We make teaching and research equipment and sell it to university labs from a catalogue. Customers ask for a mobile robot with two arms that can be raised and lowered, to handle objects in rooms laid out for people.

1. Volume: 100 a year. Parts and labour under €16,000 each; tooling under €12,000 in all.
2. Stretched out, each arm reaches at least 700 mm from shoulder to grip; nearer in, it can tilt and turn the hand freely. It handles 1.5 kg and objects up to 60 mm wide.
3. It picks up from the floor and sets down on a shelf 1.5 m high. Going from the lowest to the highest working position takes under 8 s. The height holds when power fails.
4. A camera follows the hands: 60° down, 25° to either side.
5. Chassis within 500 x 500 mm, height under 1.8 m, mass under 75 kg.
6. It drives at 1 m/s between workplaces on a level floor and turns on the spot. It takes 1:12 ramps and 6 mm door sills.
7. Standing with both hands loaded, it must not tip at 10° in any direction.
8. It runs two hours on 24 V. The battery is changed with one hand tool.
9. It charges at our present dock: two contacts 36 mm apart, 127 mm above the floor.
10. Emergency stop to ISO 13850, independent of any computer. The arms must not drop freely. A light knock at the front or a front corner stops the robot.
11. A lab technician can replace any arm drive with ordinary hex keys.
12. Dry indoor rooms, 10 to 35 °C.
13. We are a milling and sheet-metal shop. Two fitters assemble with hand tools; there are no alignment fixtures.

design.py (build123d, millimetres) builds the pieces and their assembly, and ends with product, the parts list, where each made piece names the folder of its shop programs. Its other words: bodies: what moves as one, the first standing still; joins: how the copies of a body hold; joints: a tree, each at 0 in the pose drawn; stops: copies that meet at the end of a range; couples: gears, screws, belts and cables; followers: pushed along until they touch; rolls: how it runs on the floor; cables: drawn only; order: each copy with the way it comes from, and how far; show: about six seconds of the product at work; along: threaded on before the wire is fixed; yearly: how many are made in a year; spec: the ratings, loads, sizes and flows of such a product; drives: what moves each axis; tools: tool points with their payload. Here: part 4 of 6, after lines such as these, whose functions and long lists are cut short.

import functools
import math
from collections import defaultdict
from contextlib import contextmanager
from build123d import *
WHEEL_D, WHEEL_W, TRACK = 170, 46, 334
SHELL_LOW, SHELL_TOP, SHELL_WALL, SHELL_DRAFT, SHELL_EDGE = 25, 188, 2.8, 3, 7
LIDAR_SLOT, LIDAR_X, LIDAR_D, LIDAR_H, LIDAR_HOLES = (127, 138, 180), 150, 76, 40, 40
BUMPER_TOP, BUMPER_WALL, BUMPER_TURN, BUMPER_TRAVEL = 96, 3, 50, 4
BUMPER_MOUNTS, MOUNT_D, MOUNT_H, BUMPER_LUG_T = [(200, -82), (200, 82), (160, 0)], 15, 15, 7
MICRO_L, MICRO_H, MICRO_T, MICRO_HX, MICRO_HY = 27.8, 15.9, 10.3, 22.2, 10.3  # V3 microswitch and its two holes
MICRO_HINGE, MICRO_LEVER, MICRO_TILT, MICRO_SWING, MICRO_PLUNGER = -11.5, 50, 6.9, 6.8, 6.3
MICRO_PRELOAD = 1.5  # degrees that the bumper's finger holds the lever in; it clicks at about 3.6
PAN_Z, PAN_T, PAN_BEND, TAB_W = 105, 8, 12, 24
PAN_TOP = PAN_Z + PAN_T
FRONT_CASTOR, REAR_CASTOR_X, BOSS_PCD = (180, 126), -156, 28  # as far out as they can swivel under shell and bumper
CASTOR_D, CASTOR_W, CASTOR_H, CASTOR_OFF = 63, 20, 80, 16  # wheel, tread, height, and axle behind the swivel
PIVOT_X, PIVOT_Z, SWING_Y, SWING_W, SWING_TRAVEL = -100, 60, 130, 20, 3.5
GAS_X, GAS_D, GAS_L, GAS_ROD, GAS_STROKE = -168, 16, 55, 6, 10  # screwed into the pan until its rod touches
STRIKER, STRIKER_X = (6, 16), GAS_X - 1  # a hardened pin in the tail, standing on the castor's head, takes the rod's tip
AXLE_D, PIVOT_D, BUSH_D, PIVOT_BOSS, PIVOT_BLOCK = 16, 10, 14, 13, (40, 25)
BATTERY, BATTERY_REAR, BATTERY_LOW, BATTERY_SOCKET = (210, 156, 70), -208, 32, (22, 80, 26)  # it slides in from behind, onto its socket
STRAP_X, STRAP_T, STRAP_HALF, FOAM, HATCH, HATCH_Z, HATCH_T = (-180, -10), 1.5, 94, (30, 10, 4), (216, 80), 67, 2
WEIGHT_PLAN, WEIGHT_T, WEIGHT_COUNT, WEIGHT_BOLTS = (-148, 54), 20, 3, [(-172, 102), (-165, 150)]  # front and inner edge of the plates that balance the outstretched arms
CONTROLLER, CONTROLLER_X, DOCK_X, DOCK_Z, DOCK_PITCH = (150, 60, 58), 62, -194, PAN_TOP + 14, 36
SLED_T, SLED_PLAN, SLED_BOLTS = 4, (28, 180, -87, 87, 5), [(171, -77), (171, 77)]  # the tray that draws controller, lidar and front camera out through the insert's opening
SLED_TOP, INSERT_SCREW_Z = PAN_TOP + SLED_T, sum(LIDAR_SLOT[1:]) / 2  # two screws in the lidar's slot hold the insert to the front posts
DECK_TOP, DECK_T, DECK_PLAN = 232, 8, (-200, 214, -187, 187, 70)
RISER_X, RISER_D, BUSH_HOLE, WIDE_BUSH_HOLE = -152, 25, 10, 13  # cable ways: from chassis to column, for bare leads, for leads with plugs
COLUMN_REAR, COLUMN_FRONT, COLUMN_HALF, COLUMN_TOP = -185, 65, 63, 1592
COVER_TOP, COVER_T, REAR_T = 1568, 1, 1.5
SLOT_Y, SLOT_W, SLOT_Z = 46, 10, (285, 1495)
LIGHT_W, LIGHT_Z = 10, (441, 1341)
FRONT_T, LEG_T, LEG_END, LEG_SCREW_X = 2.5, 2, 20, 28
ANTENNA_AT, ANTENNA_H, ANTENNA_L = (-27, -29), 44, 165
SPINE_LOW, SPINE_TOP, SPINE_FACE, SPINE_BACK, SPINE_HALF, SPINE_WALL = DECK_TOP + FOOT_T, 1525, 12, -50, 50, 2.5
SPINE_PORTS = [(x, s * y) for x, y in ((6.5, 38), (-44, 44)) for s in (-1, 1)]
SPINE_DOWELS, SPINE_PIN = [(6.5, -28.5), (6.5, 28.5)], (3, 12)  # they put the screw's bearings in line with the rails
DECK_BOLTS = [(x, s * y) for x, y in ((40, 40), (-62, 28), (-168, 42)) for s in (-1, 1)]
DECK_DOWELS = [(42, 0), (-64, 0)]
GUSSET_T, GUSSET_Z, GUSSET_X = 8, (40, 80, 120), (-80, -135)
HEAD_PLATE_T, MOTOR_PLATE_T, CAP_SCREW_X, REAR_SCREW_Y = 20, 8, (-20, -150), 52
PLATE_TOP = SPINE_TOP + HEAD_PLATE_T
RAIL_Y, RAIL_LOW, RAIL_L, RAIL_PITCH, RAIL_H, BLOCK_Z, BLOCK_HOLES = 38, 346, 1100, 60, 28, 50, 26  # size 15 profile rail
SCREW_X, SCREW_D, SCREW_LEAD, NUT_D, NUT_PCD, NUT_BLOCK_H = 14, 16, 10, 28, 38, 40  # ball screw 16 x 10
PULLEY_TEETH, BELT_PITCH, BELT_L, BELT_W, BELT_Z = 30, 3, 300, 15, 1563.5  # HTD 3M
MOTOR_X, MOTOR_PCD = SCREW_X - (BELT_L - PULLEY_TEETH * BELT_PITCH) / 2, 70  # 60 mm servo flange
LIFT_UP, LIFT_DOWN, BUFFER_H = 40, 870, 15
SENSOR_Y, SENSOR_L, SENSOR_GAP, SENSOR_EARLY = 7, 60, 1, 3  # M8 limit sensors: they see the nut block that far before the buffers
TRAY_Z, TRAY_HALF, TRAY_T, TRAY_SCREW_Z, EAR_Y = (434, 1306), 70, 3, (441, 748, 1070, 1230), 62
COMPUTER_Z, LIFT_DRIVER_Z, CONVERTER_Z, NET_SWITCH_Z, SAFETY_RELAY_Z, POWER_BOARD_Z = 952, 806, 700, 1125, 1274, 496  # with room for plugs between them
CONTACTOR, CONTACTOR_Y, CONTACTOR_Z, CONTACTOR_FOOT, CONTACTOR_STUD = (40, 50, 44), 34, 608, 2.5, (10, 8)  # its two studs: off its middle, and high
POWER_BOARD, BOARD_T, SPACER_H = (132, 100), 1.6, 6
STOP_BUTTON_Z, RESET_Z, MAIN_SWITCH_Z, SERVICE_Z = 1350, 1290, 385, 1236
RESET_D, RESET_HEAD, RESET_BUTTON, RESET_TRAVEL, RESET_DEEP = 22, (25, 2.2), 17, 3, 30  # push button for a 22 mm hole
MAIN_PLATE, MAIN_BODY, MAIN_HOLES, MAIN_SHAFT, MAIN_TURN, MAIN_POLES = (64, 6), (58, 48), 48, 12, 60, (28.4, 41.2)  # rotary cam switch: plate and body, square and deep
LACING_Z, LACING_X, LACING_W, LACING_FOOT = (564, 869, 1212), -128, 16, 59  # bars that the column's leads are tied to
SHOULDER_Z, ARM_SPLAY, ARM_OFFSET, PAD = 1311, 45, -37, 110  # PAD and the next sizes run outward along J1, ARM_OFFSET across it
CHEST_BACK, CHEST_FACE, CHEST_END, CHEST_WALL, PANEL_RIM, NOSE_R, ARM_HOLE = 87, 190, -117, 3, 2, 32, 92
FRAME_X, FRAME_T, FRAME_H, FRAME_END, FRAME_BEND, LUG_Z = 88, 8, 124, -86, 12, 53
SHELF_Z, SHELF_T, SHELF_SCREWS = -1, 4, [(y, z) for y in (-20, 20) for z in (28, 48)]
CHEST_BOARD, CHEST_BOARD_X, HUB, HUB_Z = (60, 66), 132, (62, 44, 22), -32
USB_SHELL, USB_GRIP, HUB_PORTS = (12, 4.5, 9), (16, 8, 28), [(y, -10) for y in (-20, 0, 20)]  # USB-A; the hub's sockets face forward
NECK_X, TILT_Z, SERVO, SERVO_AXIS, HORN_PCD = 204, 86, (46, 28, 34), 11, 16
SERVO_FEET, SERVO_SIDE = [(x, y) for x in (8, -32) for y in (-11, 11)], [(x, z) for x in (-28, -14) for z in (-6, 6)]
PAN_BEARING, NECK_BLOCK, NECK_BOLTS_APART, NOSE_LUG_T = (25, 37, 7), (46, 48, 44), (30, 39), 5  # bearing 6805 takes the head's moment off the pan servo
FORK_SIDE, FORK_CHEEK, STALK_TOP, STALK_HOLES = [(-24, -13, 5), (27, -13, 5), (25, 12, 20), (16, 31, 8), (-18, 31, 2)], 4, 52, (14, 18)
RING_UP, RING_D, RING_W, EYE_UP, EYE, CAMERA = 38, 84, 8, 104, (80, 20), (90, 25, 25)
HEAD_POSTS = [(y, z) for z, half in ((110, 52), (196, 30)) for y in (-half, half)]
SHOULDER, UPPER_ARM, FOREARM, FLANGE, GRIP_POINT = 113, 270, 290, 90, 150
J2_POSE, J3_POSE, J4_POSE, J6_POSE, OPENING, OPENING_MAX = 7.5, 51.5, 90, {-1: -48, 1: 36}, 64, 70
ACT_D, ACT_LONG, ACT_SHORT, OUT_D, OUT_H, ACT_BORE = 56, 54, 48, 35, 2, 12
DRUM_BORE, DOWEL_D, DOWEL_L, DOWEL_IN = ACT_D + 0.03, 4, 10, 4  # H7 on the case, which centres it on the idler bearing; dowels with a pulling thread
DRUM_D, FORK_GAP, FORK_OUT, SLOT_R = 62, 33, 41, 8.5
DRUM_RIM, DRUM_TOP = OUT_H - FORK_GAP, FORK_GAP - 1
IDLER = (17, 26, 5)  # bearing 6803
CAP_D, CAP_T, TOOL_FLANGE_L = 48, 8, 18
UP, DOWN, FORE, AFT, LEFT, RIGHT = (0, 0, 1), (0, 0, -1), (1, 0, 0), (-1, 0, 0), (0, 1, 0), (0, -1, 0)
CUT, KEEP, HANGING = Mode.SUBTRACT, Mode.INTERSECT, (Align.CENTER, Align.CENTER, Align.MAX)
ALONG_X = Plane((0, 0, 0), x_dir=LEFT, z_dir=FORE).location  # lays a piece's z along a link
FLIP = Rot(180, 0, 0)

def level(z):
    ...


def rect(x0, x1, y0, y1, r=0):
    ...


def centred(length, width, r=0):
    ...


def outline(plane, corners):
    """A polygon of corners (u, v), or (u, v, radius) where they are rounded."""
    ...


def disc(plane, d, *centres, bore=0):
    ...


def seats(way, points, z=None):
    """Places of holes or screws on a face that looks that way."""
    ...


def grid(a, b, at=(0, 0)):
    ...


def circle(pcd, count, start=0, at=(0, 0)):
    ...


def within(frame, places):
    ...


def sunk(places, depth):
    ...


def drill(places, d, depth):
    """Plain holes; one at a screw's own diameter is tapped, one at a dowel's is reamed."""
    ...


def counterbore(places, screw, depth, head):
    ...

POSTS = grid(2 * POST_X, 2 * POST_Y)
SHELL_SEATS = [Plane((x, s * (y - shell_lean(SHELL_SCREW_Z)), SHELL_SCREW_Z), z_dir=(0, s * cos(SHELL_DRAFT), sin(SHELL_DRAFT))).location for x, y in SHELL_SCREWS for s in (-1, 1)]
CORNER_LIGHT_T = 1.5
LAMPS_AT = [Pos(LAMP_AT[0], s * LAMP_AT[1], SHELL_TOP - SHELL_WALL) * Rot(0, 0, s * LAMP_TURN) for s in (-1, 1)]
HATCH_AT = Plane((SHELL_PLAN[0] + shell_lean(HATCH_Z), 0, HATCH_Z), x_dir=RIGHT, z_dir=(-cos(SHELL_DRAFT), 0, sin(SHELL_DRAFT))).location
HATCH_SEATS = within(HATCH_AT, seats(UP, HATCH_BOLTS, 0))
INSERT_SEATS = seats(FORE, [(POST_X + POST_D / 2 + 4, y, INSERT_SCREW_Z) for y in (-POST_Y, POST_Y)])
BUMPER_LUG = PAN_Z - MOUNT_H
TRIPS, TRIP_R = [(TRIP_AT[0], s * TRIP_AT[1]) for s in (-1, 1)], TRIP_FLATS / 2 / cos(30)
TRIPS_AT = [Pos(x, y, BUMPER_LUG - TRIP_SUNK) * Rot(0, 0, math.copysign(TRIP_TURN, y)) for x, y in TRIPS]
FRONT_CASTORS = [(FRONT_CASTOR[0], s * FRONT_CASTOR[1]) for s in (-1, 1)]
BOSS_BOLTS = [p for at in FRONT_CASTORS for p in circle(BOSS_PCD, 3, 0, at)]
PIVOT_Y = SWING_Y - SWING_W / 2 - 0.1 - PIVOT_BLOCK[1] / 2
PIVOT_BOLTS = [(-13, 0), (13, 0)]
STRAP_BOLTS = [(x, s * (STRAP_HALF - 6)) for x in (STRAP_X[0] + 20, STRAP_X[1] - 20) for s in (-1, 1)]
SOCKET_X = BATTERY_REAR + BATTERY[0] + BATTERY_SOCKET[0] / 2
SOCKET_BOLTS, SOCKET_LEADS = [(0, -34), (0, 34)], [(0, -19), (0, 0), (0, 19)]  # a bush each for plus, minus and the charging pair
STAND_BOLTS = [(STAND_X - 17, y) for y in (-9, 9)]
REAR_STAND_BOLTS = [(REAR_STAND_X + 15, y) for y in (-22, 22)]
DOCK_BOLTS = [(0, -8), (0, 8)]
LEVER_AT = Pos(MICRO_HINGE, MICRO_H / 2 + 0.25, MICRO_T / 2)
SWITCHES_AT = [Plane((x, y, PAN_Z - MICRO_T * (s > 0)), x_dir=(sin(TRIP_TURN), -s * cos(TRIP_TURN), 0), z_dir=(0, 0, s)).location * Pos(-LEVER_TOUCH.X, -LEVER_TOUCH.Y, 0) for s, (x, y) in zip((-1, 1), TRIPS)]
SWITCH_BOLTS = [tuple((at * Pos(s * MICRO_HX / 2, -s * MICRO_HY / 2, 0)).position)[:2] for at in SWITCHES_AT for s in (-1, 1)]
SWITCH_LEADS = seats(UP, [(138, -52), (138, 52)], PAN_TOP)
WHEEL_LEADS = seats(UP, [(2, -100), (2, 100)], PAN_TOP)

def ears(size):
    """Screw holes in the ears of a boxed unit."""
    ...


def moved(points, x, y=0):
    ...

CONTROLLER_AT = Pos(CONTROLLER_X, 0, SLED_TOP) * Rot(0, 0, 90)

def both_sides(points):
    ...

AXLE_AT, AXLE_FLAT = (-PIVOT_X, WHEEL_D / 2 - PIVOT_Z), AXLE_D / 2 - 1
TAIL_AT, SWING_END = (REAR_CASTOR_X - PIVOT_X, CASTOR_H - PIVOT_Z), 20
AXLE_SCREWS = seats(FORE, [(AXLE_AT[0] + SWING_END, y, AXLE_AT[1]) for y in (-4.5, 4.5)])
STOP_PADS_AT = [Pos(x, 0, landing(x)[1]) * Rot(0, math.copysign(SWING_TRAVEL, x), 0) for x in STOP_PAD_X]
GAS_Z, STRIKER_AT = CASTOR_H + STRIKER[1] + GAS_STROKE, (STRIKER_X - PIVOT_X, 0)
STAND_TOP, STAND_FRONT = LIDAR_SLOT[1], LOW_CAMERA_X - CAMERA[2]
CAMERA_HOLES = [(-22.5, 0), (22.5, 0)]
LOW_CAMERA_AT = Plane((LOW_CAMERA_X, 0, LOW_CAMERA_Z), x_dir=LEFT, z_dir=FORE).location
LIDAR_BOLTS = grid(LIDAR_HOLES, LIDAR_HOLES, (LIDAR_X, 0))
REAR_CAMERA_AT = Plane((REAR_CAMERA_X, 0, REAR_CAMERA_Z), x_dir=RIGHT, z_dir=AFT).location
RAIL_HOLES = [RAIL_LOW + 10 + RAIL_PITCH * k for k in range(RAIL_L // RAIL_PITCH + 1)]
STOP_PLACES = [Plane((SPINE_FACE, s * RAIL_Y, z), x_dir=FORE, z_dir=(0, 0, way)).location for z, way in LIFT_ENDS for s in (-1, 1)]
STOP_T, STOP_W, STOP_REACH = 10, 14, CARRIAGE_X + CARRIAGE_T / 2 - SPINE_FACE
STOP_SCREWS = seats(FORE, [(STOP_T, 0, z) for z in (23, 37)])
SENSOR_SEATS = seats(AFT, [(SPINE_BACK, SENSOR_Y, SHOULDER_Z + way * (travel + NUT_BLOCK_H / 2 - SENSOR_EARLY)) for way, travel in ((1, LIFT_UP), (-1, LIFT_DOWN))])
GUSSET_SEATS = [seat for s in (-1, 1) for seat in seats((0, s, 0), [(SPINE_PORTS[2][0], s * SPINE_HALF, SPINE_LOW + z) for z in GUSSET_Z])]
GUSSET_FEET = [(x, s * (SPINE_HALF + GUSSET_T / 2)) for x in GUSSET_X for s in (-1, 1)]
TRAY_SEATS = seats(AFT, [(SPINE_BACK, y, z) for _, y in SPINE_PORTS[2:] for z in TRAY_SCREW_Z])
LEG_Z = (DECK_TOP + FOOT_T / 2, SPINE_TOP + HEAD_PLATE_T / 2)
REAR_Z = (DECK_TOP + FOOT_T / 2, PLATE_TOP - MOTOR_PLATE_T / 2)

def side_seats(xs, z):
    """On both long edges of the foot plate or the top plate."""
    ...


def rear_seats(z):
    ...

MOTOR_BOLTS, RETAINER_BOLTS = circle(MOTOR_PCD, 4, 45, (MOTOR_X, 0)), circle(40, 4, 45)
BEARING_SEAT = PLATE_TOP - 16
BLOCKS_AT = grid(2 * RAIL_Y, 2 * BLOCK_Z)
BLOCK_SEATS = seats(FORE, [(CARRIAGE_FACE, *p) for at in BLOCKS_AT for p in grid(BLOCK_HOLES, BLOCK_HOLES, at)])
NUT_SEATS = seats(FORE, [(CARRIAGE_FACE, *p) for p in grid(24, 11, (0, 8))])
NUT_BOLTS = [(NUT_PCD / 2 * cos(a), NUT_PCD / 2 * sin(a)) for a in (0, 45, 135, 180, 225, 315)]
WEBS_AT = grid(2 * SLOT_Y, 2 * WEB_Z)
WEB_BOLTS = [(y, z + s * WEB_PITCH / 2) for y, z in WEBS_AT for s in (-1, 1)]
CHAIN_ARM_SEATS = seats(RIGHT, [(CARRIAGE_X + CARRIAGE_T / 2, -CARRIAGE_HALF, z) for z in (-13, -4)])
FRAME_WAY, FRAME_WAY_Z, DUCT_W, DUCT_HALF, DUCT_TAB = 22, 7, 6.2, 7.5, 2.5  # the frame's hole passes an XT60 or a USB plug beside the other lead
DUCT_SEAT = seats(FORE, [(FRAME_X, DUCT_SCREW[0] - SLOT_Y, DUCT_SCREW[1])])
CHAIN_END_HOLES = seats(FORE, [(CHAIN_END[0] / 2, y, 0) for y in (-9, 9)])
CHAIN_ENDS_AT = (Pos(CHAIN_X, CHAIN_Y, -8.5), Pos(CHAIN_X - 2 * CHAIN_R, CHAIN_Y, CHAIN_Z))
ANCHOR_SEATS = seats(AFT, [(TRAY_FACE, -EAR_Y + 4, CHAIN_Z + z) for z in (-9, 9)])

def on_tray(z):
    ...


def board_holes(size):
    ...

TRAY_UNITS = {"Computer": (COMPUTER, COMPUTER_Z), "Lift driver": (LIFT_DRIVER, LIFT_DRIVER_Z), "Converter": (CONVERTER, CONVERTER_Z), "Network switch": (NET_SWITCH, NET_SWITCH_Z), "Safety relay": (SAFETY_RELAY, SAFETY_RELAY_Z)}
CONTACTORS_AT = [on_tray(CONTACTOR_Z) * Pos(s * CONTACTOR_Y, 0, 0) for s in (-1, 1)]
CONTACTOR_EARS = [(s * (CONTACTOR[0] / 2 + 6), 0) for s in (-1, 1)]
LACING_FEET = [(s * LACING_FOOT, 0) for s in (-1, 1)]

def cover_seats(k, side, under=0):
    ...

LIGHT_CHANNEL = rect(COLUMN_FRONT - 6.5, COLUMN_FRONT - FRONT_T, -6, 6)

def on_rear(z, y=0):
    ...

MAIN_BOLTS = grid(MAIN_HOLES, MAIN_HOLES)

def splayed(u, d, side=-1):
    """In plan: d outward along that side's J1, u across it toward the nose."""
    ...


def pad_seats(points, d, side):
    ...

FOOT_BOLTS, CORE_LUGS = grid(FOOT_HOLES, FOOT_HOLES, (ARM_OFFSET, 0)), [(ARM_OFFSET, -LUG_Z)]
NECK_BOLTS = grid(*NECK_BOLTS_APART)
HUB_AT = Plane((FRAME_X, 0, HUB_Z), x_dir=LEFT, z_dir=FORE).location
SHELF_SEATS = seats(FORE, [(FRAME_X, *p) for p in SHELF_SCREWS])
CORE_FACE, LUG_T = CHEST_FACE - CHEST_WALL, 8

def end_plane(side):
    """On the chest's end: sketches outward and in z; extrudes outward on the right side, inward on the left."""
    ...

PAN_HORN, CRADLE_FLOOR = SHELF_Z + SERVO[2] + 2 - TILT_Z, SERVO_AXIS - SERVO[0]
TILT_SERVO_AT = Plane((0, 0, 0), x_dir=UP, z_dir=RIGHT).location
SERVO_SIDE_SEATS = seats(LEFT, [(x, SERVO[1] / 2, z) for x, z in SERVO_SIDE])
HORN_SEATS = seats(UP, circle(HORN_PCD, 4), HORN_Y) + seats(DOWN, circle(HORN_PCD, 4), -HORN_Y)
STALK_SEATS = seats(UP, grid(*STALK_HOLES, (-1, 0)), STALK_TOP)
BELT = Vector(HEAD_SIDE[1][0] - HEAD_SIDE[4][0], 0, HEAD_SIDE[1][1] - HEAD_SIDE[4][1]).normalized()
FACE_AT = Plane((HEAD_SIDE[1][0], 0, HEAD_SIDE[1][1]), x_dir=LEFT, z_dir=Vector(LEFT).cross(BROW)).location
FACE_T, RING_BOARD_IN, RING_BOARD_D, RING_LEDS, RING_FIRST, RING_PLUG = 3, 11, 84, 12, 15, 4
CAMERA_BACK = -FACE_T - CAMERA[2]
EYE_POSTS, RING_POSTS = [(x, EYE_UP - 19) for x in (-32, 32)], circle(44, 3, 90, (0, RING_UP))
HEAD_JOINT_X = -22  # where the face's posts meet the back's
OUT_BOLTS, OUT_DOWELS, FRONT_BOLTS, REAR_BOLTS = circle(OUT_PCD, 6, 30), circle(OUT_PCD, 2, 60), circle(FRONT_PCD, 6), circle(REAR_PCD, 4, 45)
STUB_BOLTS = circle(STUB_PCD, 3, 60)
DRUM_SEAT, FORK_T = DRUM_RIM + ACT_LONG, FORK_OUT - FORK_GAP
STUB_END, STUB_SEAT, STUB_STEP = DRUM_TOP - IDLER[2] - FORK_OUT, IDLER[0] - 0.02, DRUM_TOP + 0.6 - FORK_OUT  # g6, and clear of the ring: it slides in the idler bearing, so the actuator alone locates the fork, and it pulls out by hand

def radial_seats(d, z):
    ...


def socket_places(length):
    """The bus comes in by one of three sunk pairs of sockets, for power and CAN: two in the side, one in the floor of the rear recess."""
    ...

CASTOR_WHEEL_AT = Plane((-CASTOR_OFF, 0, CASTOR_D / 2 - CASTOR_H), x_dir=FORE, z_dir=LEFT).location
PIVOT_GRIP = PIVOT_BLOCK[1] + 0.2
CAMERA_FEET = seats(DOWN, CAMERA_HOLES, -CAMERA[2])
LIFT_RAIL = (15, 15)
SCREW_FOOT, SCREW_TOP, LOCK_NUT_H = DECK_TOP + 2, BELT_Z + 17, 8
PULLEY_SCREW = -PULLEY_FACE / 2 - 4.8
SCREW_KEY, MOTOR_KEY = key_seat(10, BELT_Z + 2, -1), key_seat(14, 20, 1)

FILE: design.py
def make_main_switch_plate():
    side, thick = MAIN_PLATE
    with BuildPart() as plate:
        extrude(outline(level(0), centred(side, side, 3)), thick)
        drill([Pos(0, 0, thick)], 10, thick)
        counterbore(seats(UP, MAIN_BOLTS, thick), 4, thick, 2.5)
        with Locations(*[Rot(0, 0, -turn) * Pos(0, 25, thick) for turn in (0, MAIN_TURN)]):
            Box(1, 3, 0.8, mode=CUT)  # off and on
    return plate.part


def make_main_switch_body():
    side, deep = MAIN_BODY
    with BuildPart() as body:
        extrude(outline(level(-REAR_T), centred(side, side, 4)), -deep)
        with Locations(*[(x, y, -REAR_T - z) for x, y in grid(side, side / 2) for z in MAIN_POLES]):
            Box(9, 11.6, 10.2, mode=CUT)  # terminals
        drill([Pos(0, 0, -REAR_T)], 8, 6.5)
        drill(seats(UP, MAIN_BOLTS, -REAR_T), 4, 12)
    return body.part


def make_main_switch_knob():
    with BuildPart() as knob:
        extrude(disc(level(MAIN_PLATE[1] + 0.05), 38), 3)
        extrude(outline(level(MAIN_PLATE[1] + 3), centred(10, 44, 5)), 23, taper=3)
        extrude(disc(level(-REAR_T - 6), 7.9), REAR_T + 7 + MAIN_PLATE[1])
    return knob.part


ESTOP_D = 22  # threaded body in the hole
ESTOP_COLLAR = 29.5  # collar diameter
ESTOP_COLLAR_H = 11  # collar height
ESTOP_HEAD = 40  # mushroom head diameter
ESTOP_HEAD_H = 19  # head height
ESTOP_RISE = 39  # head's top above the panel, without a key
ESTOP_TRAVEL = 5  # travel to the latch
ESTOP_KEY_D = 0  # lock barrel in the head, 0 for twist release
ESTOP_PANEL = 2  # panel thickness that it is drawn for
ESTOP_MAX_PANEL = 5  # thickest panel
ESTOP_NUT = 29  # fixing ring diameter
ESTOP_NUT_H = 6  # fixing ring height
ESTOP_DEEP = 47  # depth behind the panel's front, without solder tabs
ESTOP_BLOCK_W = 10  # width of one contact block
ESTOP_BLOCK_L = 38  # length of the contact blocks
ESTOP_BLOCKS = 2  # contact blocks side by side
ESTOP_SCREW = 5.5  # head of a terminal screw, turned from behind (0: solder tabs)
ESTOP_TERM_W = 0  # solder tab's width (0: screw terminals)
ESTOP_TERM_T = 0  # solder tab's thickness
ESTOP_TERM_L = 0  # solder tab's length


def make_estop_body():
    with BuildPart() as body:
        Cylinder(ESTOP_COLLAR / 2, ESTOP_COLLAR_H, align=(Align.CENTER, Align.CENTER, Align.MIN))
        fillet(body.edges().group_by(Axis.Z)[-1], 1.2)
        Cylinder(ESTOP_D / 2, ESTOP_MAX_PANEL + ESTOP_NUT_H + 2, rotation=(180, 0, 0), align=(Align.CENTER, Align.CENTER, Align.MIN))
        with Locations((0, 0, ESTOP_COLLAR_H)):
            Cylinder(0.41 * ESTOP_D + 0.15, 2 * ESTOP_TRAVEL + 2, mode=Mode.SUBTRACT)  # the head's stem slides here
    return body.part


def make_estop_head():
    with BuildPart() as head:
        with Locations((0, 0, ESTOP_RISE - ESTOP_HEAD_H / 2)):
            Cylinder(ESTOP_HEAD / 2, ESTOP_HEAD_H)
        fillet(head.edges().group_by(Axis.Z)[-1], 0.5 * ESTOP_HEAD_H)
        fillet(head.edges().group_by(Axis.Z)[0], 1.5)
        with Locations((0, 0, ESTOP_COLLAR_H - 0.8)):
            Cylinder(0.41 * ESTOP_D, ESTOP_RISE - ESTOP_COLLAR_H - 2, align=(Align.CENTER, Align.CENTER, Align.MIN))
        if ESTOP_KEY_D:
            with Locations((0, 0, ESTOP_RISE - 1)):
                Cylinder(ESTOP_KEY_D / 2, 5, align=(Align.CENTER, Align.CENTER, Align.MIN))
            with Locations((0, 0, ESTOP_RISE + 4)):
                Box(2, 0.55 * ESTOP_KEY_D, 6, mode=Mode.SUBTRACT)  # keyway
        else:
            with BuildSketch(Plane.XY.offset(ESTOP_RISE)):  # arrows that show the way to turn
                for a in (0, 120, 240):
                    SlotArc(CenterArc((0, 0), 0.19 * ESTOP_HEAD, a, 60), 0.035 * ESTOP_HEAD)
                    with Locations(Location((0.19 * ESTOP_HEAD * math.cos(math.radians(a)), 0.19 * ESTOP_HEAD * math.sin(math.radians(a)), 0), (0, 0, a + 30))):
                        RegularPolygon(0.07 * ESTOP_HEAD, 3)
            extrude(amount=-0.7, mode=Mode.SUBTRACT)
    return head.part


def make_estop_nut():
    with BuildPart() as nut:
        with Locations((0, 0, -ESTOP_PANEL - ESTOP_NUT_H / 2)):
            Cylinder(ESTOP_NUT / 2, ESTOP_NUT_H)
            with PolarLocations(ESTOP_NUT / 2, 12):
                Cylinder(0.05 * ESTOP_NUT, ESTOP_NUT_H, mode=Mode.SUBTRACT)
            Cylinder(ESTOP_D / 2, ESTOP_NUT_H, mode=Mode.SUBTRACT)
    return nut.part


def make_estop_contacts():
    top = -ESTOP_MAX_PANEL - ESTOP_NUT_H - 2
    with BuildPart() as contacts:
        with Locations((0, 0, top - 3)):
            Box(ESTOP_COLLAR, ESTOP_COLLAR, 6)  # coupling on the body's end
        fillet(contacts.edges().filter_by(Axis.Z), 2)
        with Locations((0, 0, (top - 6 - ESTOP_DEEP) / 2)):
            with GridLocations(ESTOP_BLOCK_W, 0, ESTOP_BLOCKS, 1):
                Box(ESTOP_BLOCK_W - 0.3, ESTOP_BLOCK_L, ESTOP_DEEP + top - 6)
        if ESTOP_SCREW:
            with GridLocations(ESTOP_BLOCK_W, ESTOP_BLOCK_L, ESTOP_BLOCKS, 2):
                with Locations((0, 0, 8 - ESTOP_DEEP)):
                    Box(4.5, 12, 4.5, mode=Mode.SUBTRACT)  # the wire goes in at the block's end
            with GridLocations(ESTOP_BLOCK_W, ESTOP_BLOCK_L - 10, ESTOP_BLOCKS, 2):
                with Locations((0, 0, -ESTOP_DEEP)):
                    Cylinder(ESTOP_SCREW / 2 + 0.5, 6, mode=Mode.SUBTRACT)
                with Locations((0, 0, 2.2 - ESTOP_DEEP)):
                    Cylinder(ESTOP_SCREW / 2, 2.4)  # terminal screw, sunk
                with Locations((0, 0, 1 - ESTOP_DEEP)):
                    Box(ESTOP_SCREW, 1, 1.6, mode=Mode.SUBTRACT)
        else:
            with Locations((0, 0, -ESTOP_DEEP - ESTOP_TERM_L / 2)):
                with GridLocations(ESTOP_BLOCK_W, ESTOP_BLOCK_L - 1.6 * ESTOP_TERM_W, ESTOP_BLOCKS, 2):
                    Box(ESTOP_TERM_W, ESTOP_TERM_T, ESTOP_TERM_L)
    return contacts.part


def make_light_strip():
    with BuildPart() as strip:
        extrude(outline(level(0), rect(-4, 4, *LIGHT_Z)), 1.8)
    return strip.part


# ================================================================ where each copy stands, on which body, and when it goes in
PLACES, BODIES, JOINS, STEPS = defaultdict(list), defaultdict(list), [], [[]]
JOINTS, DRIVES, COUPLES, FOLLOWERS, STOPS, TOOLS, ROLLING = [], [], [], [], [], [], []
HERE = Location()


def point(frame, x=0, y=0, z=0):
    return [round(v, 4) for v in (frame * Pos(x, y, z)).position]


def heading(frame, way=UP):
    return [round(v, 6) for v in (frame * Pos(*way)).position - frame.position]


def lay(piece, body, *places):
    PLACES[piece] += places
    names = [f"{piece}-{len(PLACES[piece]) - k}" for k in reversed(range(len(places)))]
    BODIES[body] += names
    return names


def step(names, way=None, travel=0, frame=HERE):
    STEPS[-1].append({"put": names, **({"from": heading(frame, way), "travel": travel} if way else {})})
    return names


def step_round(names, *moves, frame=HERE):
    """In round a corner; the moves run from its place outward."""
    STEPS[-1].append({"put": names, "path": [heading(frame, move) for move in moves]})
    return names


def put(piece, body, place, way=None, travel=0, frame=HERE, join=None):
    """One copy, from that way in that frame; join: (other copy, how)."""
    name = step(lay(piece, body, place), way, travel, frame)[0]
    if join:
        JOINS.append([name, *join])
    return name


def drive_in(piece, body, places, travel=0, join=None):
    """Screws, pins and nuts, each along its own axis. Threads in metal get medium threadlocker."""
    ways, names = defaultdict(list), lay(piece, body, *places)
    for name, place in zip(names, places):
        ways[tuple(heading(place))].append(name)
    for way, some in ways.items():
        step(some, way, travel or float(piece.rpartition("x")[2]) + 12)
    JOINS.extend([name, *join] for name in names if join)
    return names


@contextmanager
def aside(name, way=None, travel=0, frame=HERE, moves=()):
    """What is built on the bench first, and then goes in as one: straight, or round a corner by those moves."""
    STEPS.append([])
    yield
    steps = STEPS.pop()
    STEPS[-1].append({"group": name, "steps": steps})
    if moves:
        step_round(["@" + name], *moves, frame=frame)
    else:
        step(["@" + name], way, travel, frame)


def hinge(name, on, moves, frame, span=None, **more):
    JOINTS.append({"name": name, "type": "hinge", "on": on, "moves": moves, "at": point(frame), "axis": heading(frame), **({"range": span} if span else {}), **more})


def slide(name, on, moves, frame, way, span, **more):
    JOINTS.append({"name": name, "type": "slide", "on": on, "moves": moves, "at": point(frame), "axis": heading(frame, way), "range": span, **more})


def bearing(size, fixed, turning, place, way, seat=None):
    """Both rings in one step, the outer one pressed into the seat if one is named; gives the inner one."""
    outer, inner = step(lay(f"Bearing {size} outer ring", fixed, place) + lay(f"Bearing {size} inner ring", turning, place), way, 30, place)
    if seat:
        JOINS.append([outer, seat, "press"])
    return inner


def fit_board(piece, body, frame, size):
    holes = within(frame, seats(UP, board_holes(size), 0))
    drive_in("Standoff", body, holes, 20)
    put(piece, body, frame * Pos(0, 0, SPACER_H), UP, 40, frame)
    drive_in("Cap screw M3x6", body, sunk(holes, -SPACER_H - BOARD_T))


def castor(name, body, top):
    """Screwed in by its stem."""
    *_, wheel = step(lay("Castor plate", body, top) + lay("Castor fork", f"{name} fork", top) + lay("Castor wheel", f"{name} wheel", top * CASTOR_WHEEL_AT), DOWN, 40)
    hinge(f"{name} swivel", body, f"{name} fork", top)
    hinge(f"{name} wheel", f"{name} fork", f"{name} wheel", top * CASTOR_WHEEL_AT)
    ROLLING.append([f"{name} wheel", wheel])


def build_wheel(side, name, pan):
    pivot = Pos(PIVOT_X, side * SWING_Y, PIVOT_Z)
    axle = Plane((0, side * TRACK / 2, WHEEL_D / 2), x_dir=FORE, z_dir=(0, side, 0)).location
    swing, out = f"{name} swing arm", (0, side, 0)
    with aside(f"{name} wheel unit", DOWN, 120):
        arm = put("Swing arm", swing, pivot)
        pads = [put("Stop pad", swing, pivot * at * FLIP, UP, 20, join=(arm, "glue")) for at in STOP_PADS_AT]
        striker = put("Striker", swing, Pos(STRIKER_X, side * SWING_Y, CASTOR_H), UP, 20, join=(arm, "press"))
        with aside(f"{name} pivot", (0, -side, 0), 30):
            block = put("Pivot block", "chassis", Pos(PIVOT_X, side * PIVOT_Y, PIVOT_Z))
            put("Pivot bush", "chassis", Plane((PIVOT_X, side * PIVOT_Y - PIVOT_BLOCK[1] / 2, PIVOT_Z), z_dir=LEFT).location, LEFT, 30, join=(block, "press"))
        drive_in("Pivot screw", swing, seats((0, -side, 0), [(PIVOT_X, side * (SWING_Y - SWING_W / 2 - PIVOT_GRIP), PIVOT_Z)]), 50)
        motor = step(lay("Hub motor stator", swing, axle) + lay("Hub motor wheel", f"{name} wheel", axle), out, 40)
        drive_in("Set screw M6x12", swing, within(pivot, sunk(AXLE_SCREWS, SWING_END - AXLE_FLAT - 12)))
        hinge(swing, "chassis", swing, pivot * Plane.XZ.location, [-SWING_TRAVEL, SWING_TRAVEL], holds_by="load")  # the floor sets it; on level ground it stands at 0
        castor(f"{name} rear castor", swing, Pos(REAR_CASTOR_X, side * SWING_Y, CASTOR_H))
    drive_in("Cap screw M6x20", "chassis", seats(UP, moved(PIVOT_BOLTS, PIVOT_X, side * PIVOT_Y), PAN_TOP))
    STOPS.extend({"joint": swing, "at": end * SWING_TRAVEL, "between": [pad, pan]} for end, pad in zip((1, -1), pads))
    gas, gas_at = f"{name} gas spring", Pos(GAS_X, side * SWING_Y, GAS_Z)
    _, rod = step(lay("Gas spring body", "chassis", gas_at) + lay("Gas spring rod", gas, gas_at), UP, 40)
    slide(gas, "chassis", gas, gas_at, UP, [0, GAS_STROKE])
    FOLLOWERS.append({"joint": gas, "between": [rod, striker], "toward": -1})
    hinge(f"{name} wheel", swing, f"{name} wheel", Plane(axle.position, z_dir=LEFT).location)
    DRIVES.append({"joint": f"{name} wheel", "by": motor, "rated": 6, "peak": 15, "speed": 810})
    ROLLING.append([f"{name} wheel", motor[1]])


def fit_camera(at, way):
    put("Depth camera", "chassis", at, way, 30)
    drive_in("Cap screw M3x6", "chassis", within(at, sunk(CAMERA_FEET, -2)))


# The controller keeps to 0.5 m/s2 and brakes with 2 N m a wheel at most. It allows 1.2 m/s, a ramp or a sill only with the arms drawn in and the lift down,
# otherwise 0.3 m/s on a level floor; 0.2 m/s at a sill.
def build_chassis():
    pan = put("Chassis pan", "chassis", HERE)
    drive_in("Cable bush", "chassis", SWITCH_LEADS, 15, (pan, "press"))
    drive_in("Split bush", "chassis", WHEEL_LEADS + seats(UP, moved(SOCKET_LEADS, SOCKET_X), PAN_TOP), 15, (pan, "press"))
    put("Dock contacts", "chassis", Pos(DOCK_X, 0, PAN_TOP), UP, 40)
    drive_in("Countersunk screw M4x16", "chassis", seats(DOWN, moved(DOCK_BOLTS, DOCK_X), PAN_Z))
    put("Battery socket", "chassis", Pos(SOCKET_X, 0, PAN_Z), DOWN, 40)
    drive_in("Button screw M4x16", "chassis", seats(UP, moved(SOCKET_BOLTS, SOCKET_X), PAN_TOP))
    put("Battery strap", "chassis", HERE, DOWN, 90)
    drive_in("Button screw M4x8", "chassis", seats(DOWN, STRAP_BOLTS, PAN_Z - STRAP_T))
    step(lay("Post", "chassis", *[Pos(x, y, PAN_TOP) for x, y in POSTS]), UP, 100)
    drive_in("Countersunk screw M6x20", "chassis", seats(DOWN, POSTS, PAN_Z))
    step(lay("Castor boss", "chassis", *[Pos(x, y, CASTOR_H) for x, y in FRONT_CASTORS]), DOWN, 40)
    drive_in("Cap screw M5x16", "chassis", seats(UP, BOSS_BOLTS, PAN_TOP))
    for side, name, at in zip((-1, 1), ("right", "left"), FRONT_CASTORS):
        castor(f"{name} front castor", "chassis", Pos(*at, CASTOR_H))
        build_wheel(side, name, pan)
    for k in range(WEIGHT_COUNT):
        step(lay("Counterweight", "chassis", Pos(0, 0, PAN_TOP + (k + 1) * WEIGHT_T) * FLIP, Pos(0, 0, PAN_TOP + k * WEIGHT_T)), UP, 130)
    drive_in("Cap screw M6x70", "chassis", seats(UP, both_sides(WEIGHT_BOLTS), PAN_TOP + WEIGHT_COUNT * WEIGHT_T))
    with aside("camera stand", UP, 100):
        stand = put("Camera stand", "chassis", HERE)
        drive_in("Clinch nut", "chassis", seats(UP, REAR_STAND_BOLTS, PAN_TOP + 2), 15, (stand, "press"))
        fit_camera(REAR_CAMERA_AT, AFT)
    drive_in("Countersunk screw M3x12", "chassis", seats(DOWN, REAR_STAND_BOLTS, PAN_Z), 24)
    for name, at in zip(("right bumper switch", "left bumper switch"), SWITCHES_AT):
        unit = step(lay("Bumper switch", "chassis", at) + lay("Bumper switch lever", name, at * LEVER_AT * Rot(0, 0, -MICRO_PRELOAD) * LEVER_AT.inverse()), DOWN, 30)
        hinge(name, "chassis", name, at * LEVER_AT * FLIP, [0, round(MICRO_SWING - MICRO_PRELOAD, 1)], holds_by=unit)  # the switch's own spring returns it
    drive_in("Cap screw M3x16", "chassis", seats(DOWN, SWITCH_BOLTS, PAN_Z - MICRO_T))
    step(lay("Rubber mount", "chassis", *[Pos(x, y, PAN_Z) for x, y in BUMPER_MOUNTS]), DOWN, 30)
    with aside("shell", UP, 210):
        shell = put("Chassis shell", "chassis", HERE)
        for place, lamp in zip((Pos(0, 0, SHELL_TOP + CORNER_LIGHT_T) * FLIP, Pos(0, 0, SHELL_TOP)), LAMPS_AT):
            put("Corner light", "chassis", place, UP, 20, join=(shell, "glue"))
            put("Corner lamp", "chassis", lamp, DOWN, 180, join=(shell, "glue"))
    drive_in("Button screw M4x8", "chassis", SHELL_SEATS)
    with aside("controller tray", moves=((0, 0, 3), (220, 0, 0))):  # its leads have 250 of slack, and are plugged in while it stands outside
        put("Controller tray", "chassis", HERE)
        with aside("sensor stand", UP, 40):
            put("Sensor stand", "chassis", HERE)
            put("Lidar", "chassis", Pos(LIDAR_X, 0, STAND_TOP), UP, 30)
            drive_in("Cap screw M3x6", "chassis", seats(DOWN, LIDAR_BOLTS, STAND_TOP - 2))
            fit_camera(LOW_CAMERA_AT, FORE)
        put("Chassis controller", "chassis", CONTROLLER_AT, UP, 100)
        drive_in("Cap screw M3x5", "chassis", seats(UP, STAND_BOLTS, SLED_TOP + 2) + within(CONTROLLER_AT, seats(UP, ears(CONTROLLER), 2)))
    drive_in("Button screw M4x10", "chassis", seats(UP, SLED_BOLTS, SLED_TOP))
    put("Front insert", "chassis", HERE, FORE, 130)
    drive_in("Cap screw M4x16", "chassis", INSERT_SEATS, 80)
    with aside("bumper", moves=((0, 0, -MOUNT_H), (130, 0, 0))):
        put("Bumper", "chassis", Rot(0, 0, BUMPER_TURN))
        step(lay("Bumper finger", "chassis", *TRIPS_AT), UP, 20)
        drive_in("Button screw M4x12", "chassis", seats(DOWN, TRIPS, BUMPER_LUG - BUMPER_LUG_T))
    drive_in("Cap screw M4x12", "chassis", seats(DOWN, BUMPER_MOUNTS, BUMPER_LUG - BUMPER_LUG_T))
    put("Battery", "chassis", Pos(BATTERY_REAR, 0, BATTERY_LOW), AFT, BATTERY[0] + 20)
    with aside("hatch", UP, 30, HATCH_AT):
        hatch = put("Battery hatch", "chassis", HATCH_AT)
        for side in (-1, 1):  # squeezed by a third, they press the battery onto its socket
            put("Foam pad", "chassis", HATCH_AT * Pos(side * (BATTERY[1] - FOAM[0] - 6) / 2, 0, 0), DOWN, 20, HATCH_AT, (hatch, "glue"))
    drive_in("Button screw M4x12", "chassis", sunk(HATCH_SEATS, -HATCH_T))


CHEST = Pos(0, 0, SHOULDER_Z)
MOTOR_AT = Pos(MOTOR_X, 0, PLATE_TOP - MOTOR_PLATE_T)


def on_spine(y, z):
    return Plane((SPINE_FACE, y, z), x_dir=UP, z_dir=FORE).location

def build_lift():
    spine = put("Spine", "chassis", HERE)
    for z, way in ((SPINE_LOW, DOWN), (SPINE_TOP, UP)):
        for x, y in SPINE_DOWELS:
            put("Dowel 3x12", "chassis", Pos(x, y, z - SPINE_PIN[1] / 2), way, 20, join=(spine, "press"))
    step(lay("Gusset", "chassis", *[Pos(0, y, SPINE_LOW) for _, y in GUSSET_FEET[:2]]), AFT, 120)
    drive_in("Cap screw M5x16", "chassis", sunk(GUSSET_SEATS, -GUSSET_T))
    step(lay("Lift rail", "chassis", *[on_spine(s * RAIL_Y, RAIL_LOW) for s in (-1, 1)]), FORE, 30)
    drive_in("Cap screw M4x16", "chassis", [on_spine(s * RAIL_Y, z) * Pos(0, 0, LIFT_RAIL[1] - 5.3) for s in (-1, 1) for z in RAIL_HOLES])
    step(lay("Lift block", "carriage", *[on_spine(y, SHOULDER_Z + z) for y, z in BLOCKS_AT]), UP, 330)
    with aside("ball screw", FORE, 80):
        screw, nut = step(lay("Ball screw", "lift screw", Pos(SCREW_X, 0, 0)) + lay("Ball nut", "carriage", CHEST * Pos(SCREW_X, 0, -NUT_BLOCK_H / 2)))
        put("Nut block", "carriage", CHEST, UP, 300)
        drive_in("Cap screw M5x20", "carriage", within(CHEST, seats(DOWN, moved(NUT_BOLTS, SCREW_X), -NUT_BLOCK_H / 2 - 10)))
    plate = put("Carriage plate", "carriage", CHEST, FORE, 30)
    drive_in("Cap screw M4x8", "carriage", within(CHEST, sunk(BLOCK_SEATS, 6)))
    drive_in("Cap screw M5x12", "carriage", within(CHEST, sunk(NUT_SEATS, 5.5)))  # tightened last, with the carriage run up to the fixed bearings
    put("Foot plate", "chassis", HERE, DOWN, 30)
    drive_in("Cap screw M6x20", "chassis", seats(DOWN, SPINE_PORTS, DECK_TOP + 6.5))
    drive_in("Cap screw M4x16", "chassis", seats(DOWN, GUSSET_FEET, DECK_TOP + 6))
    JOINS.append([bearing(6000, "chassis", "lift screw", Pos(SCREW_X, 0, SCREW_FOOT), DOWN), screw, "press"])  # the outer ring floats: its balls hold it along the screw
    put("Top plate", "chassis", HERE, UP, 60)
    drive_in("Cap screw M6x30", "chassis", seats(UP, SPINE_PORTS, PLATE_TOP - 7))
    for z in (BEARING_SEAT, BEARING_SEAT + 8):
        bearing(7001, "chassis", "lift screw", Pos(SCREW_X, 0, z), UP)  # push fits, clamped by the retainer and the lock nut
    put("Bearing retainer", "chassis", Pos(SCREW_X, 0, PLATE_TOP), UP, 40)
    drive_in("Button screw M4x10", "chassis", seats(UP, moved(RETAINER_BOLTS, SCREW_X), PLATE_TOP + 3))
    put("Lock nut", "lift screw", Pos(SCREW_X, 0, PLATE_TOP), UP, 40)
    motor = step(lay("Lift motor", "chassis", MOTOR_AT) + lay("Lift rotor", "lift rotor", MOTOR_AT), DOWN, 50)
    drive_in("Cap screw M5x16", "chassis", seats(UP, MOTOR_BOLTS, PLATE_TOP))
    wheels = (Pos(SCREW_X, 0, BELT_Z) * FLIP, Pos(MOTOR_X, 0, BELT_Z))
    put("Key 3x3x16", "lift screw", Pos(SCREW_X, 0, 0) * SCREW_KEY.location, RIGHT, 20, join=(screw, "press"))
    put("Key 5x5x16", "lift rotor", MOTOR_AT * MOTOR_KEY.location, LEFT, 20, join=(motor[1], "press"))
    driven = put("Screw pulley", "lift screw", wheels[0], UP, 30)
    driving = put("Motor pulley", "lift rotor", wheels[1], UP, 30)
    for body, wheel, flat in zip(("lift screw", "lift rotor"), wheels, (4.5, 6.5)):
        drive_in("Set screw M4x6", body, within(wheel, seats(FORE, [(flat + 6, 0, PULLEY_SCREW)])))
    belt = lay("Belt", "chassis", Pos((SCREW_X + MOTOR_X) / 2, 0, BELT_Z))
    STEPS[-1].append({"put": belt, "in_place": "wound"})  # an endless belt: it is laid over the pulleys with the motor slid forward
    for k, place in enumerate(STOP_PLACES):
        with aside(f"end stop {k + 1}", FORE, 60):
            put("Stop block", "chassis", place)
            buffer = put("Buffer", "chassis", place * Pos(STOP_REACH, 0, 0), DOWN, 30, place)
        drive_in("Cap screw M5x20", "chassis", within(place, STOP_SCREWS))
        if not k % 2:
            STOPS.append({"joint": "lift", "at": -LIFT_DOWN if k else LIFT_UP, "between": [plate, buffer]})
    drive_in("Limit sensor", "chassis", SENSOR_SEATS, SENSOR_L)  # screwed in to its gap, then locked
    drive_in("Sensor nut", "chassis", SENSOR_SEATS, 40)
    slide("lift", "chassis", "carriage", CHEST * Pos(SCREW_X, 0, 0), UP, [-LIFT_DOWN, LIFT_UP])
    hinge("lift screw", "chassis", "lift screw", Pos(SCREW_X, 0, BEARING_SEAT))
    hinge("lift rotor", "chassis", "lift rotor", MOTOR_AT)
    COUPLES.append({"follows": "lift screw", "drive": "lift", "ratio": -360 / SCREW_LEAD, "between": [screw, nut], "unit": True})
    COUPLES.append({"follows": "lift rotor", "drive": "lift screw", "between": [driving, driven], "belt": belt[0]})
    DRIVES.append({"joint": "lift", "by": motor, "rated": 680, "peak": 2000, "speed": 150, "brake": True})


def build_column():
    with aside("column", UP, 40):
        build_lift()
        deck = put("Deck", "chassis", Pos(0, 0, DECK_TOP), DOWN, 30)
        for x, y in DECK_DOWELS:
            put("Dowel 6x16", "chassis", Pos(x, y, DECK_TOP - DECK_T), DOWN, 30, join=(deck, "press"))
        drive_in("Countersunk screw M8x20", "chassis", seats(DOWN, DECK_BOLTS, DECK_TOP - DECK_T))
        put("Grommet", "chassis", Pos(RISER_X, 0, DECK_TOP), UP, 30, join=(deck, "press"))
    drive_in("Countersunk screw M6x20", "chassis", seats(UP, POSTS, DECK_TOP))
    put("Tray", "chassis", HERE, AFT, 140)
    drive_in("Button screw M4x10", "chassis", sunk(TRAY_SEATS, -TRAY_T))
    for piece, (size, z) in TRAY_UNITS.items():
        put(piece, "chassis", on_tray(z), AFT, 140)
        drive_in("Cap screw M3x6", "chassis", within(on_tray(z), seats(UP, ears(size), 2)))
    step(lay("Contactor", "chassis", *CONTACTORS_AT), AFT, 140)
    drive_in("Cap screw M3x5", "chassis", [seat for at in CONTACTORS_AT for seat in within(at, seats(UP, CONTACTOR_EARS, CONTACTOR_FOOT))], 60)
    fit_board("Power board", "chassis", on_tray(POWER_BOARD_Z), POWER_BOARD)
    step(lay("Lacing bar", "chassis", *map(on_tray, LACING_Z)), AFT, 140)
    drive_in("Cap screw M3x5", "chassis", [seat for z in LACING_Z for seat in within(on_tray(z), seats(UP, LACING_FEET, 1.5))], 90)
    for piece, body, frame, end, holes in (("Chain arm", "carriage", CHEST, CHAIN_ENDS_AT[0], CHAIN_ARM_SEATS), ("Chain anchor", "chassis", HERE, CHAIN_ENDS_AT[1], ANCHOR_SEATS)):
        with aside(piece.lower(), heading(holes[0]), 60):
            put(piece, body, frame)
            put("Chain end", body, frame * end, AFT, 30)
            drive_in("Cap screw M3x8", body, within(frame * end, sunk(CHAIN_END_HOLES, -2)))
        drive_in(f"Button screw M3x{8 if frame is CHEST else 6}", body, within(frame, sunk(holes, -2)))
    with aside("front panel", FORE, 70):
        front = put("Front panel", "chassis", HERE)
        light = Plane((COLUMN_FRONT, 0, 0), x_dir=LEFT, z_dir=FORE).location
        put("Light strip", "chassis", light * Pos(0, 0, LIGHT_CHANNEL[0][0] - COLUMN_FRONT), UP, COVER_TOP - LIGHT_Z[0], join=(front, "glue"))
        put("Light line", "chassis", light * Pos(0, 0, -FRONT_T), FORE, 20, join=(front, "glue"))
    drive_in("Button screw M4x10", "chassis", sunk([seat for z in LEG_Z for seat in side_seats([LEG_SCREW_X], z)], -LEG_T))
    with aside("rear panel", AFT, 70):
        rear = put("Rear panel", "chassis", HERE)
        drive_in("Clinch nut", "chassis", [seat * FLIP for side in (-1, 1) for seat in cover_seats(1, side, COVER_T + REAR_T)], 15, (rear, "press"))
        button = on_rear(STOP_BUTTON_Z)
        body, head = step(lay("Stop button body", "chassis", button) + lay("Stop button head", "stop button", button), AFT, 60)
        put("Stop button nut", "chassis", button * Pos(0, 0, ESTOP_PANEL - REAR_T), FORE, 30)
        put("Stop button contacts", "chassis", button, FORE, 30)
        reset = step(lay("Reset button body", "chassis", on_rear(RESET_Z)) + lay("Reset button", "reset button", on_rear(RESET_Z)), AFT, 50)
        drive_in("Reset button nut", "chassis", [on_rear(RESET_Z) * Pos(0, 0, -REAR_T) * FLIP], 40)
        main = on_rear(MAIN_SWITCH_Z)
        put("Main switch body", "chassis", main, FORE, 30)
        switch = step(lay("Main switch plate", "chassis", main) + lay("Main switch knob", "main switch", main), AFT, 30)
        drive_in("Button screw M4x12", "chassis", within(main, seats(UP, MAIN_BOLTS, MAIN_PLATE[1] - 2.5)))
        put("Service socket", "chassis", on_rear(SERVICE_Z), AFT, 60)
        drive_in("Panel nut", "chassis", [on_rear(SERVICE_Z) * Pos(0, 0, -REAR_T) * FLIP], 40)
    slide("stop button", "chassis", "stop button", button, DOWN, [0, ESTOP_TRAVEL], holds_by=[body, head])
    slide("reset button", "chassis", "reset button", on_rear(RESET_Z), DOWN, [0, RESET_TRAVEL], holds_by=reset)
    hinge("main switch", "chassis", "main switch", main * FLIP, [0, MAIN_TURN], holds_by=switch)
    drive_in("Button screw M4x10", "chassis", sunk([seat for z in REAR_Z for seat in rear_seats(z)], -REAR_T))
    with aside("cap", UP, 50):
        put("Top cap", "chassis", HERE)
        put("Antenna", "chassis", Pos(*ANTENNA_AT, COLUMN_TOP), UP, 20)
        drive_in("Antenna nut", "chassis", [Pos(*ANTENNA_AT, COLUMN_TOP - 3) * FLIP], 30)
    drive_in("Button screw M4x10", "chassis", sunk(side_seats(CAP_SCREW_X, REAR_Z[1]), -LEG_T))
    for side, piece in ((-1, "Right cover"), (1, "Left cover")):
        with aside(piece.lower(), (0, side, 0), 100):
            cover = put(piece, "chassis", HERE)
            put("Cover lid", "chassis", Pos(0, 0, COVER_TOP + COVER_T / 2) * (FLIP if side > 0 else HERE), UP, 20, join=(cover, "weld"))
        drive_in("Button screw M3x6", "chassis", cover_seats(0, side) + cover_seats(1, side))


NECK = CHEST * Pos(NECK_X, 0, TILT_Z)
PAN_SERVO_AT = CHEST * Pos(NECK_X, 0, SHELF_Z + SERVO[2] / 2)
RING_BOARD_AT = NECK * FACE_AT * Pos(0, RING_UP, -RING_BOARD_IN - BOARD_T)


def build_chest():
    step(lay("Web", "carriage", *[CHEST * Pos(0, y, z) for y, z in WEBS_AT]), FORE, 40)
    put("Chest frame", "carriage", CHEST, FORE, 80)
    drive_in("Cap screw M4x45", "carriage", within(CHEST, seats(FORE, [(FRAME_X, *p) for p in WEB_BOLTS])))
    put("Cable duct", "carriage", CHEST * Pos(0, -SLOT_Y, 0), FORE, 50)
    drive_in("Cap screw M3x8", "carriage", within(CHEST, sunk(DUCT_SEAT, -DUCT_TAB)))
    hub = put("Hub", "carriage", CHEST * HUB_AT, FORE, 40)
    drive_in("Cap screw M3x8", "carriage", within(CHEST * HUB_AT, seats(UP, ears(HUB), 2)))
    drive_in("USB plug", "carriage", within(CHEST * HUB_AT, seats(UP, HUB_PORTS[:2], HUB[2])), 20, (hub, "press"))  # held by the sockets' springs
    put("Neck shelf", "carriage", CHEST, FORE, 40)
    drive_in("Cap screw M4x10", "carriage", within(CHEST, sunk(SHELF_SEATS, -SHELF_T)))
    fit_board("Chest board", "carriage", CHEST * Pos(CHEST_BOARD_X, 0, SHELF_Z), CHEST_BOARD)
    with aside("chest shell", FORE, 260):
        bottom = put("Chest bottom", "carriage", CHEST * Rot(0, 0, -ARM_SPLAY))
        for side in (-1, 1):
            put("Chest end", "carriage", CHEST * end_plane(side).location * Pos(0, 0, -CHEST_WALL * (side < 0)), UP, 40, join=(bottom, "glue"))
        put("Chest nose", "carriage", CHEST, UP, 40, join=(bottom, "glue"))
    drive_in("Cap screw M4x16", "carriage", [CHEST * seat for side in (-1, 1) for seat in pad_seats(CORE_LUGS, PAD + LUG_T, side)])
    tilt = NECK * TILT_SERVO_AT
    with aside("neck", UP, 90):
        pan_servo = step(lay("Servo case", "carriage", PAN_SERVO_AT) + lay("Servo horn", "neck", PAN_SERVO_AT))
        with aside("pan bearing", UP, 50):
            block = put("Neck block", "carriage", CHEST * Pos(NECK_X, 0, SHELF_Z))
            ring = bearing(6805, "carriage", "neck", CHEST * Pos(NECK_X, 0, SHELF_Z + NECK_BLOCK[2] - PAN_BEARING[2]), UP, block)
            put("Neck cradle", "neck", NECK, UP, 20, join=(ring, "press"))
        drive_in("Cap screw M2x16", "neck", within(NECK, seats(UP, circle(HORN_PCD, 4), CRADLE_FLOOR - 2.5)))
        tilt_servo = step(lay("Servo case", "neck", tilt) + lay("Servo horn", "head", tilt), UP, 40)
        drive_in("Cap screw M2.5x8", "neck", within(tilt, sunk(SERVO_SIDE_SEATS, -4)))
        with aside("fork", UP, 40):
            fork = put("Neck fork", "head", NECK)
            drive_in("Split bush", "head", [NECK * Pos(-1, 0, FORK_SIDE[-1][1] - 6) * FLIP], 45, (fork, "press"))
        drive_in("Cap screw M2x6", "head", within(tilt, sunk(HORN_SEATS, -FORK_CHEEK)))
    drive_in("Cap screw M2.5x8", "carriage", within(CHEST, seats(DOWN, moved(SERVO_FEET, NECK_X), SHELF_Z - SHELF_T)), 110)
    drive_in("Cap screw M3x16", "carriage", within(CHEST, seats(DOWN, moved(NECK_BOLTS, NECK_X), SHELF_Z - SHELF_T - NOSE_LUG_T)), 110)
    hinge("head pan", "carriage", "neck", NECK, [-29, 29])
    hinge("head tilt", "neck", "head", tilt, [-68, 9])
    DRIVES.extend({"joint": joint, "by": by, "rated": 2, "peak": 4, "speed": 270} for joint, by in (("head pan", pan_servo), ("head tilt", tilt_servo)))


def build_head():
    face = NECK * FACE_AT
    put("Head back", "head", NECK, UP, 30)
    drive_in("Cap screw M3x16", "head", within(NECK, sunk(STALK_SEATS, -10)))
    put("Head hood", "head", NECK, (0.4, 0, 0.9), 170)
    with aside("face", tuple(BELT), 130):
        front = put("Head face", "head", NECK)
        put("Light ring", "head", face * Pos(0, RING_UP, -2), UP, 20, face, (front, "glue"))
        put("Ring board", "head", RING_BOARD_AT, AFT, 110)
        drive_in("Tapping screw 2.9x9.5", "head", within(face, seats(DOWN, RING_POSTS, -RING_BOARD_IN - BOARD_T)))
        put("Depth camera", "head", face * Pos(0, EYE_UP, -FACE_T), DOWN, 110, face)
        put("Camera plate", "head", face * Pos(0, 0, CAMERA_BACK - 2), DOWN, 90, face)
        drive_in("Cap screw M3x6", "head", within(face, seats(DOWN, moved(CAMERA_HOLES, 0, EYE_UP), CAMERA_BACK - 2)))
        drive_in("Tapping screw 2.9x9.5", "head", within(face, seats(DOWN, EYE_POSTS, CAMERA_BACK - 2)))
    drive_in("Tapping screw 2.9x13", "head", within(NECK, seats(AFT, [(HEAD_JOINT_X - 3, *p) for p in HEAD_POSTS])), 50)


def arm_frames(side):
    """Shoulder, upper arm, forearm, wrist and gripper. Both arms are the same; the left one lies on its other side."""
    shoulder = CHEST * Plane((*splayed(ARM_OFFSET, PAD + SHOULDER, side), 0), x_dir=(*splayed(0, 1, side), 0), z_dir=(0, 0, -side)).location
    upper = shoulder * Rot(0, 0, J2_POSE)
    fore = upper * Pos(UPPER_ARM, 0, 0) * Rot(0, 0, J3_POSE)
    wrist = fore * Pos(FOREARM, 0, 0) * Rot(J4_POSE, 0, 0)
    return shoulder, upper, fore, wrist, wrist * Rot(J6_POSE[side], 0, 0) * Pos(FLANGE, 0, 0) * ALONG_X


def actuator(size, fixed, turning, case_at, output_at, way=None, travel=0):
    """Case, sockets and output of one unit; both places are its front face."""
    return step(lay(f"{size} actuator case", fixed, case_at) + lay(f"{size} actuator sockets", fixed, case_at) + lay(f"{size} actuator output", turning, output_at), way, travel, case_at)


def plug(body, case_at, length, sockets, k):
    """The plugs in a side's sockets (0, 1) or the rear ones (2)."""
    for piece, place in zip(("Bus plug", "CAN plug"), within(case_at, socket_places(length)[k])):
        put(piece, body, place, UP, 20, place, (sockets, "press"))


def dowels(body, output_at, count, link, travel=25):
    """With their threads outward."""
    for x, y in OUT_DOWELS[:count]:
        put("Dowel 4x10", body, output_at * Pos(x, y, OUT_H - DOWEL_IN), UP, travel, output_at, (link, "press"))


def output_screws(piece, body, output_at, grip):
    drive_in(piece, body, within(output_at, seats(UP, OUT_BOLTS, OUT_H + grip)))


def fill_drum(name, fixed, turning, drum_at, link_at, link):
    """A long actuator and the idler bearing in the shoulder's or the elbow's drum."""
    case_at, output_at = (frame * Pos(0, 0, DRUM_RIM) * FLIP for frame in (drum_at, link_at))
    with aside(f"{name} actuator", DOWN, 70, drum_at):
        unit = actuator("Large", fixed, turning, case_at, output_at)
        plug(fixed, case_at, ACT_LONG, unit[1], 0)
    drive_in("Cap screw M3x10", fixed, within(drum_at, seats(UP, REAR_BOLTS, DRUM_TOP - 4)))
    bearing(6803, fixed, turning, drum_at * Pos(0, 0, DRUM_TOP - IDLER[2]), UP, link)
    return unit


def close_fork(body, link_at, link):
    output_at = link_at * Pos(0, 0, DRUM_RIM) * FLIP
    with aside(f"{body} stub axle", UP, 25, link_at):
        stub = put("Stub axle", body, link_at * Pos(0, 0, FORK_OUT))
        drive_in("Split bush", body, [link_at * Pos(0, 0, FORK_OUT + STUB_END) * FLIP], 15, (stub, "press"))
    dowels(body, output_at, 2, link)
    output_screws("Cap screw M3x10", body, output_at, FORK_T - 3.5)
    drive_in("Countersunk screw M3x8", body, within(link_at, seats(UP, STUB_BOLTS, FORK_OUT)))


def capped_actuator(name, fixed, turning, case_at, output_at):
    """A short actuator on its motor cap, held in a socket by four radial screws."""
    rear = case_at * Pos(0, 0, -ACT_SHORT)
    with aside(f"{name} actuator", UP, 30, case_at):
        unit = actuator("Small", fixed, turning, case_at, output_at)
        plug(fixed, case_at, ACT_SHORT, unit[1], 2)
        put("Motor cap", fixed, rear, DOWN, 20, case_at)
        drive_in("Cap screw M3x10", fixed, within(rear, seats(DOWN, REAR_BOLTS, 3.5 - CAP_T)))
    drive_in("Countersunk screw M3x8", fixed, within(rear, radial_seats(ACT_D, -CAP_T / 2)))
    return unit
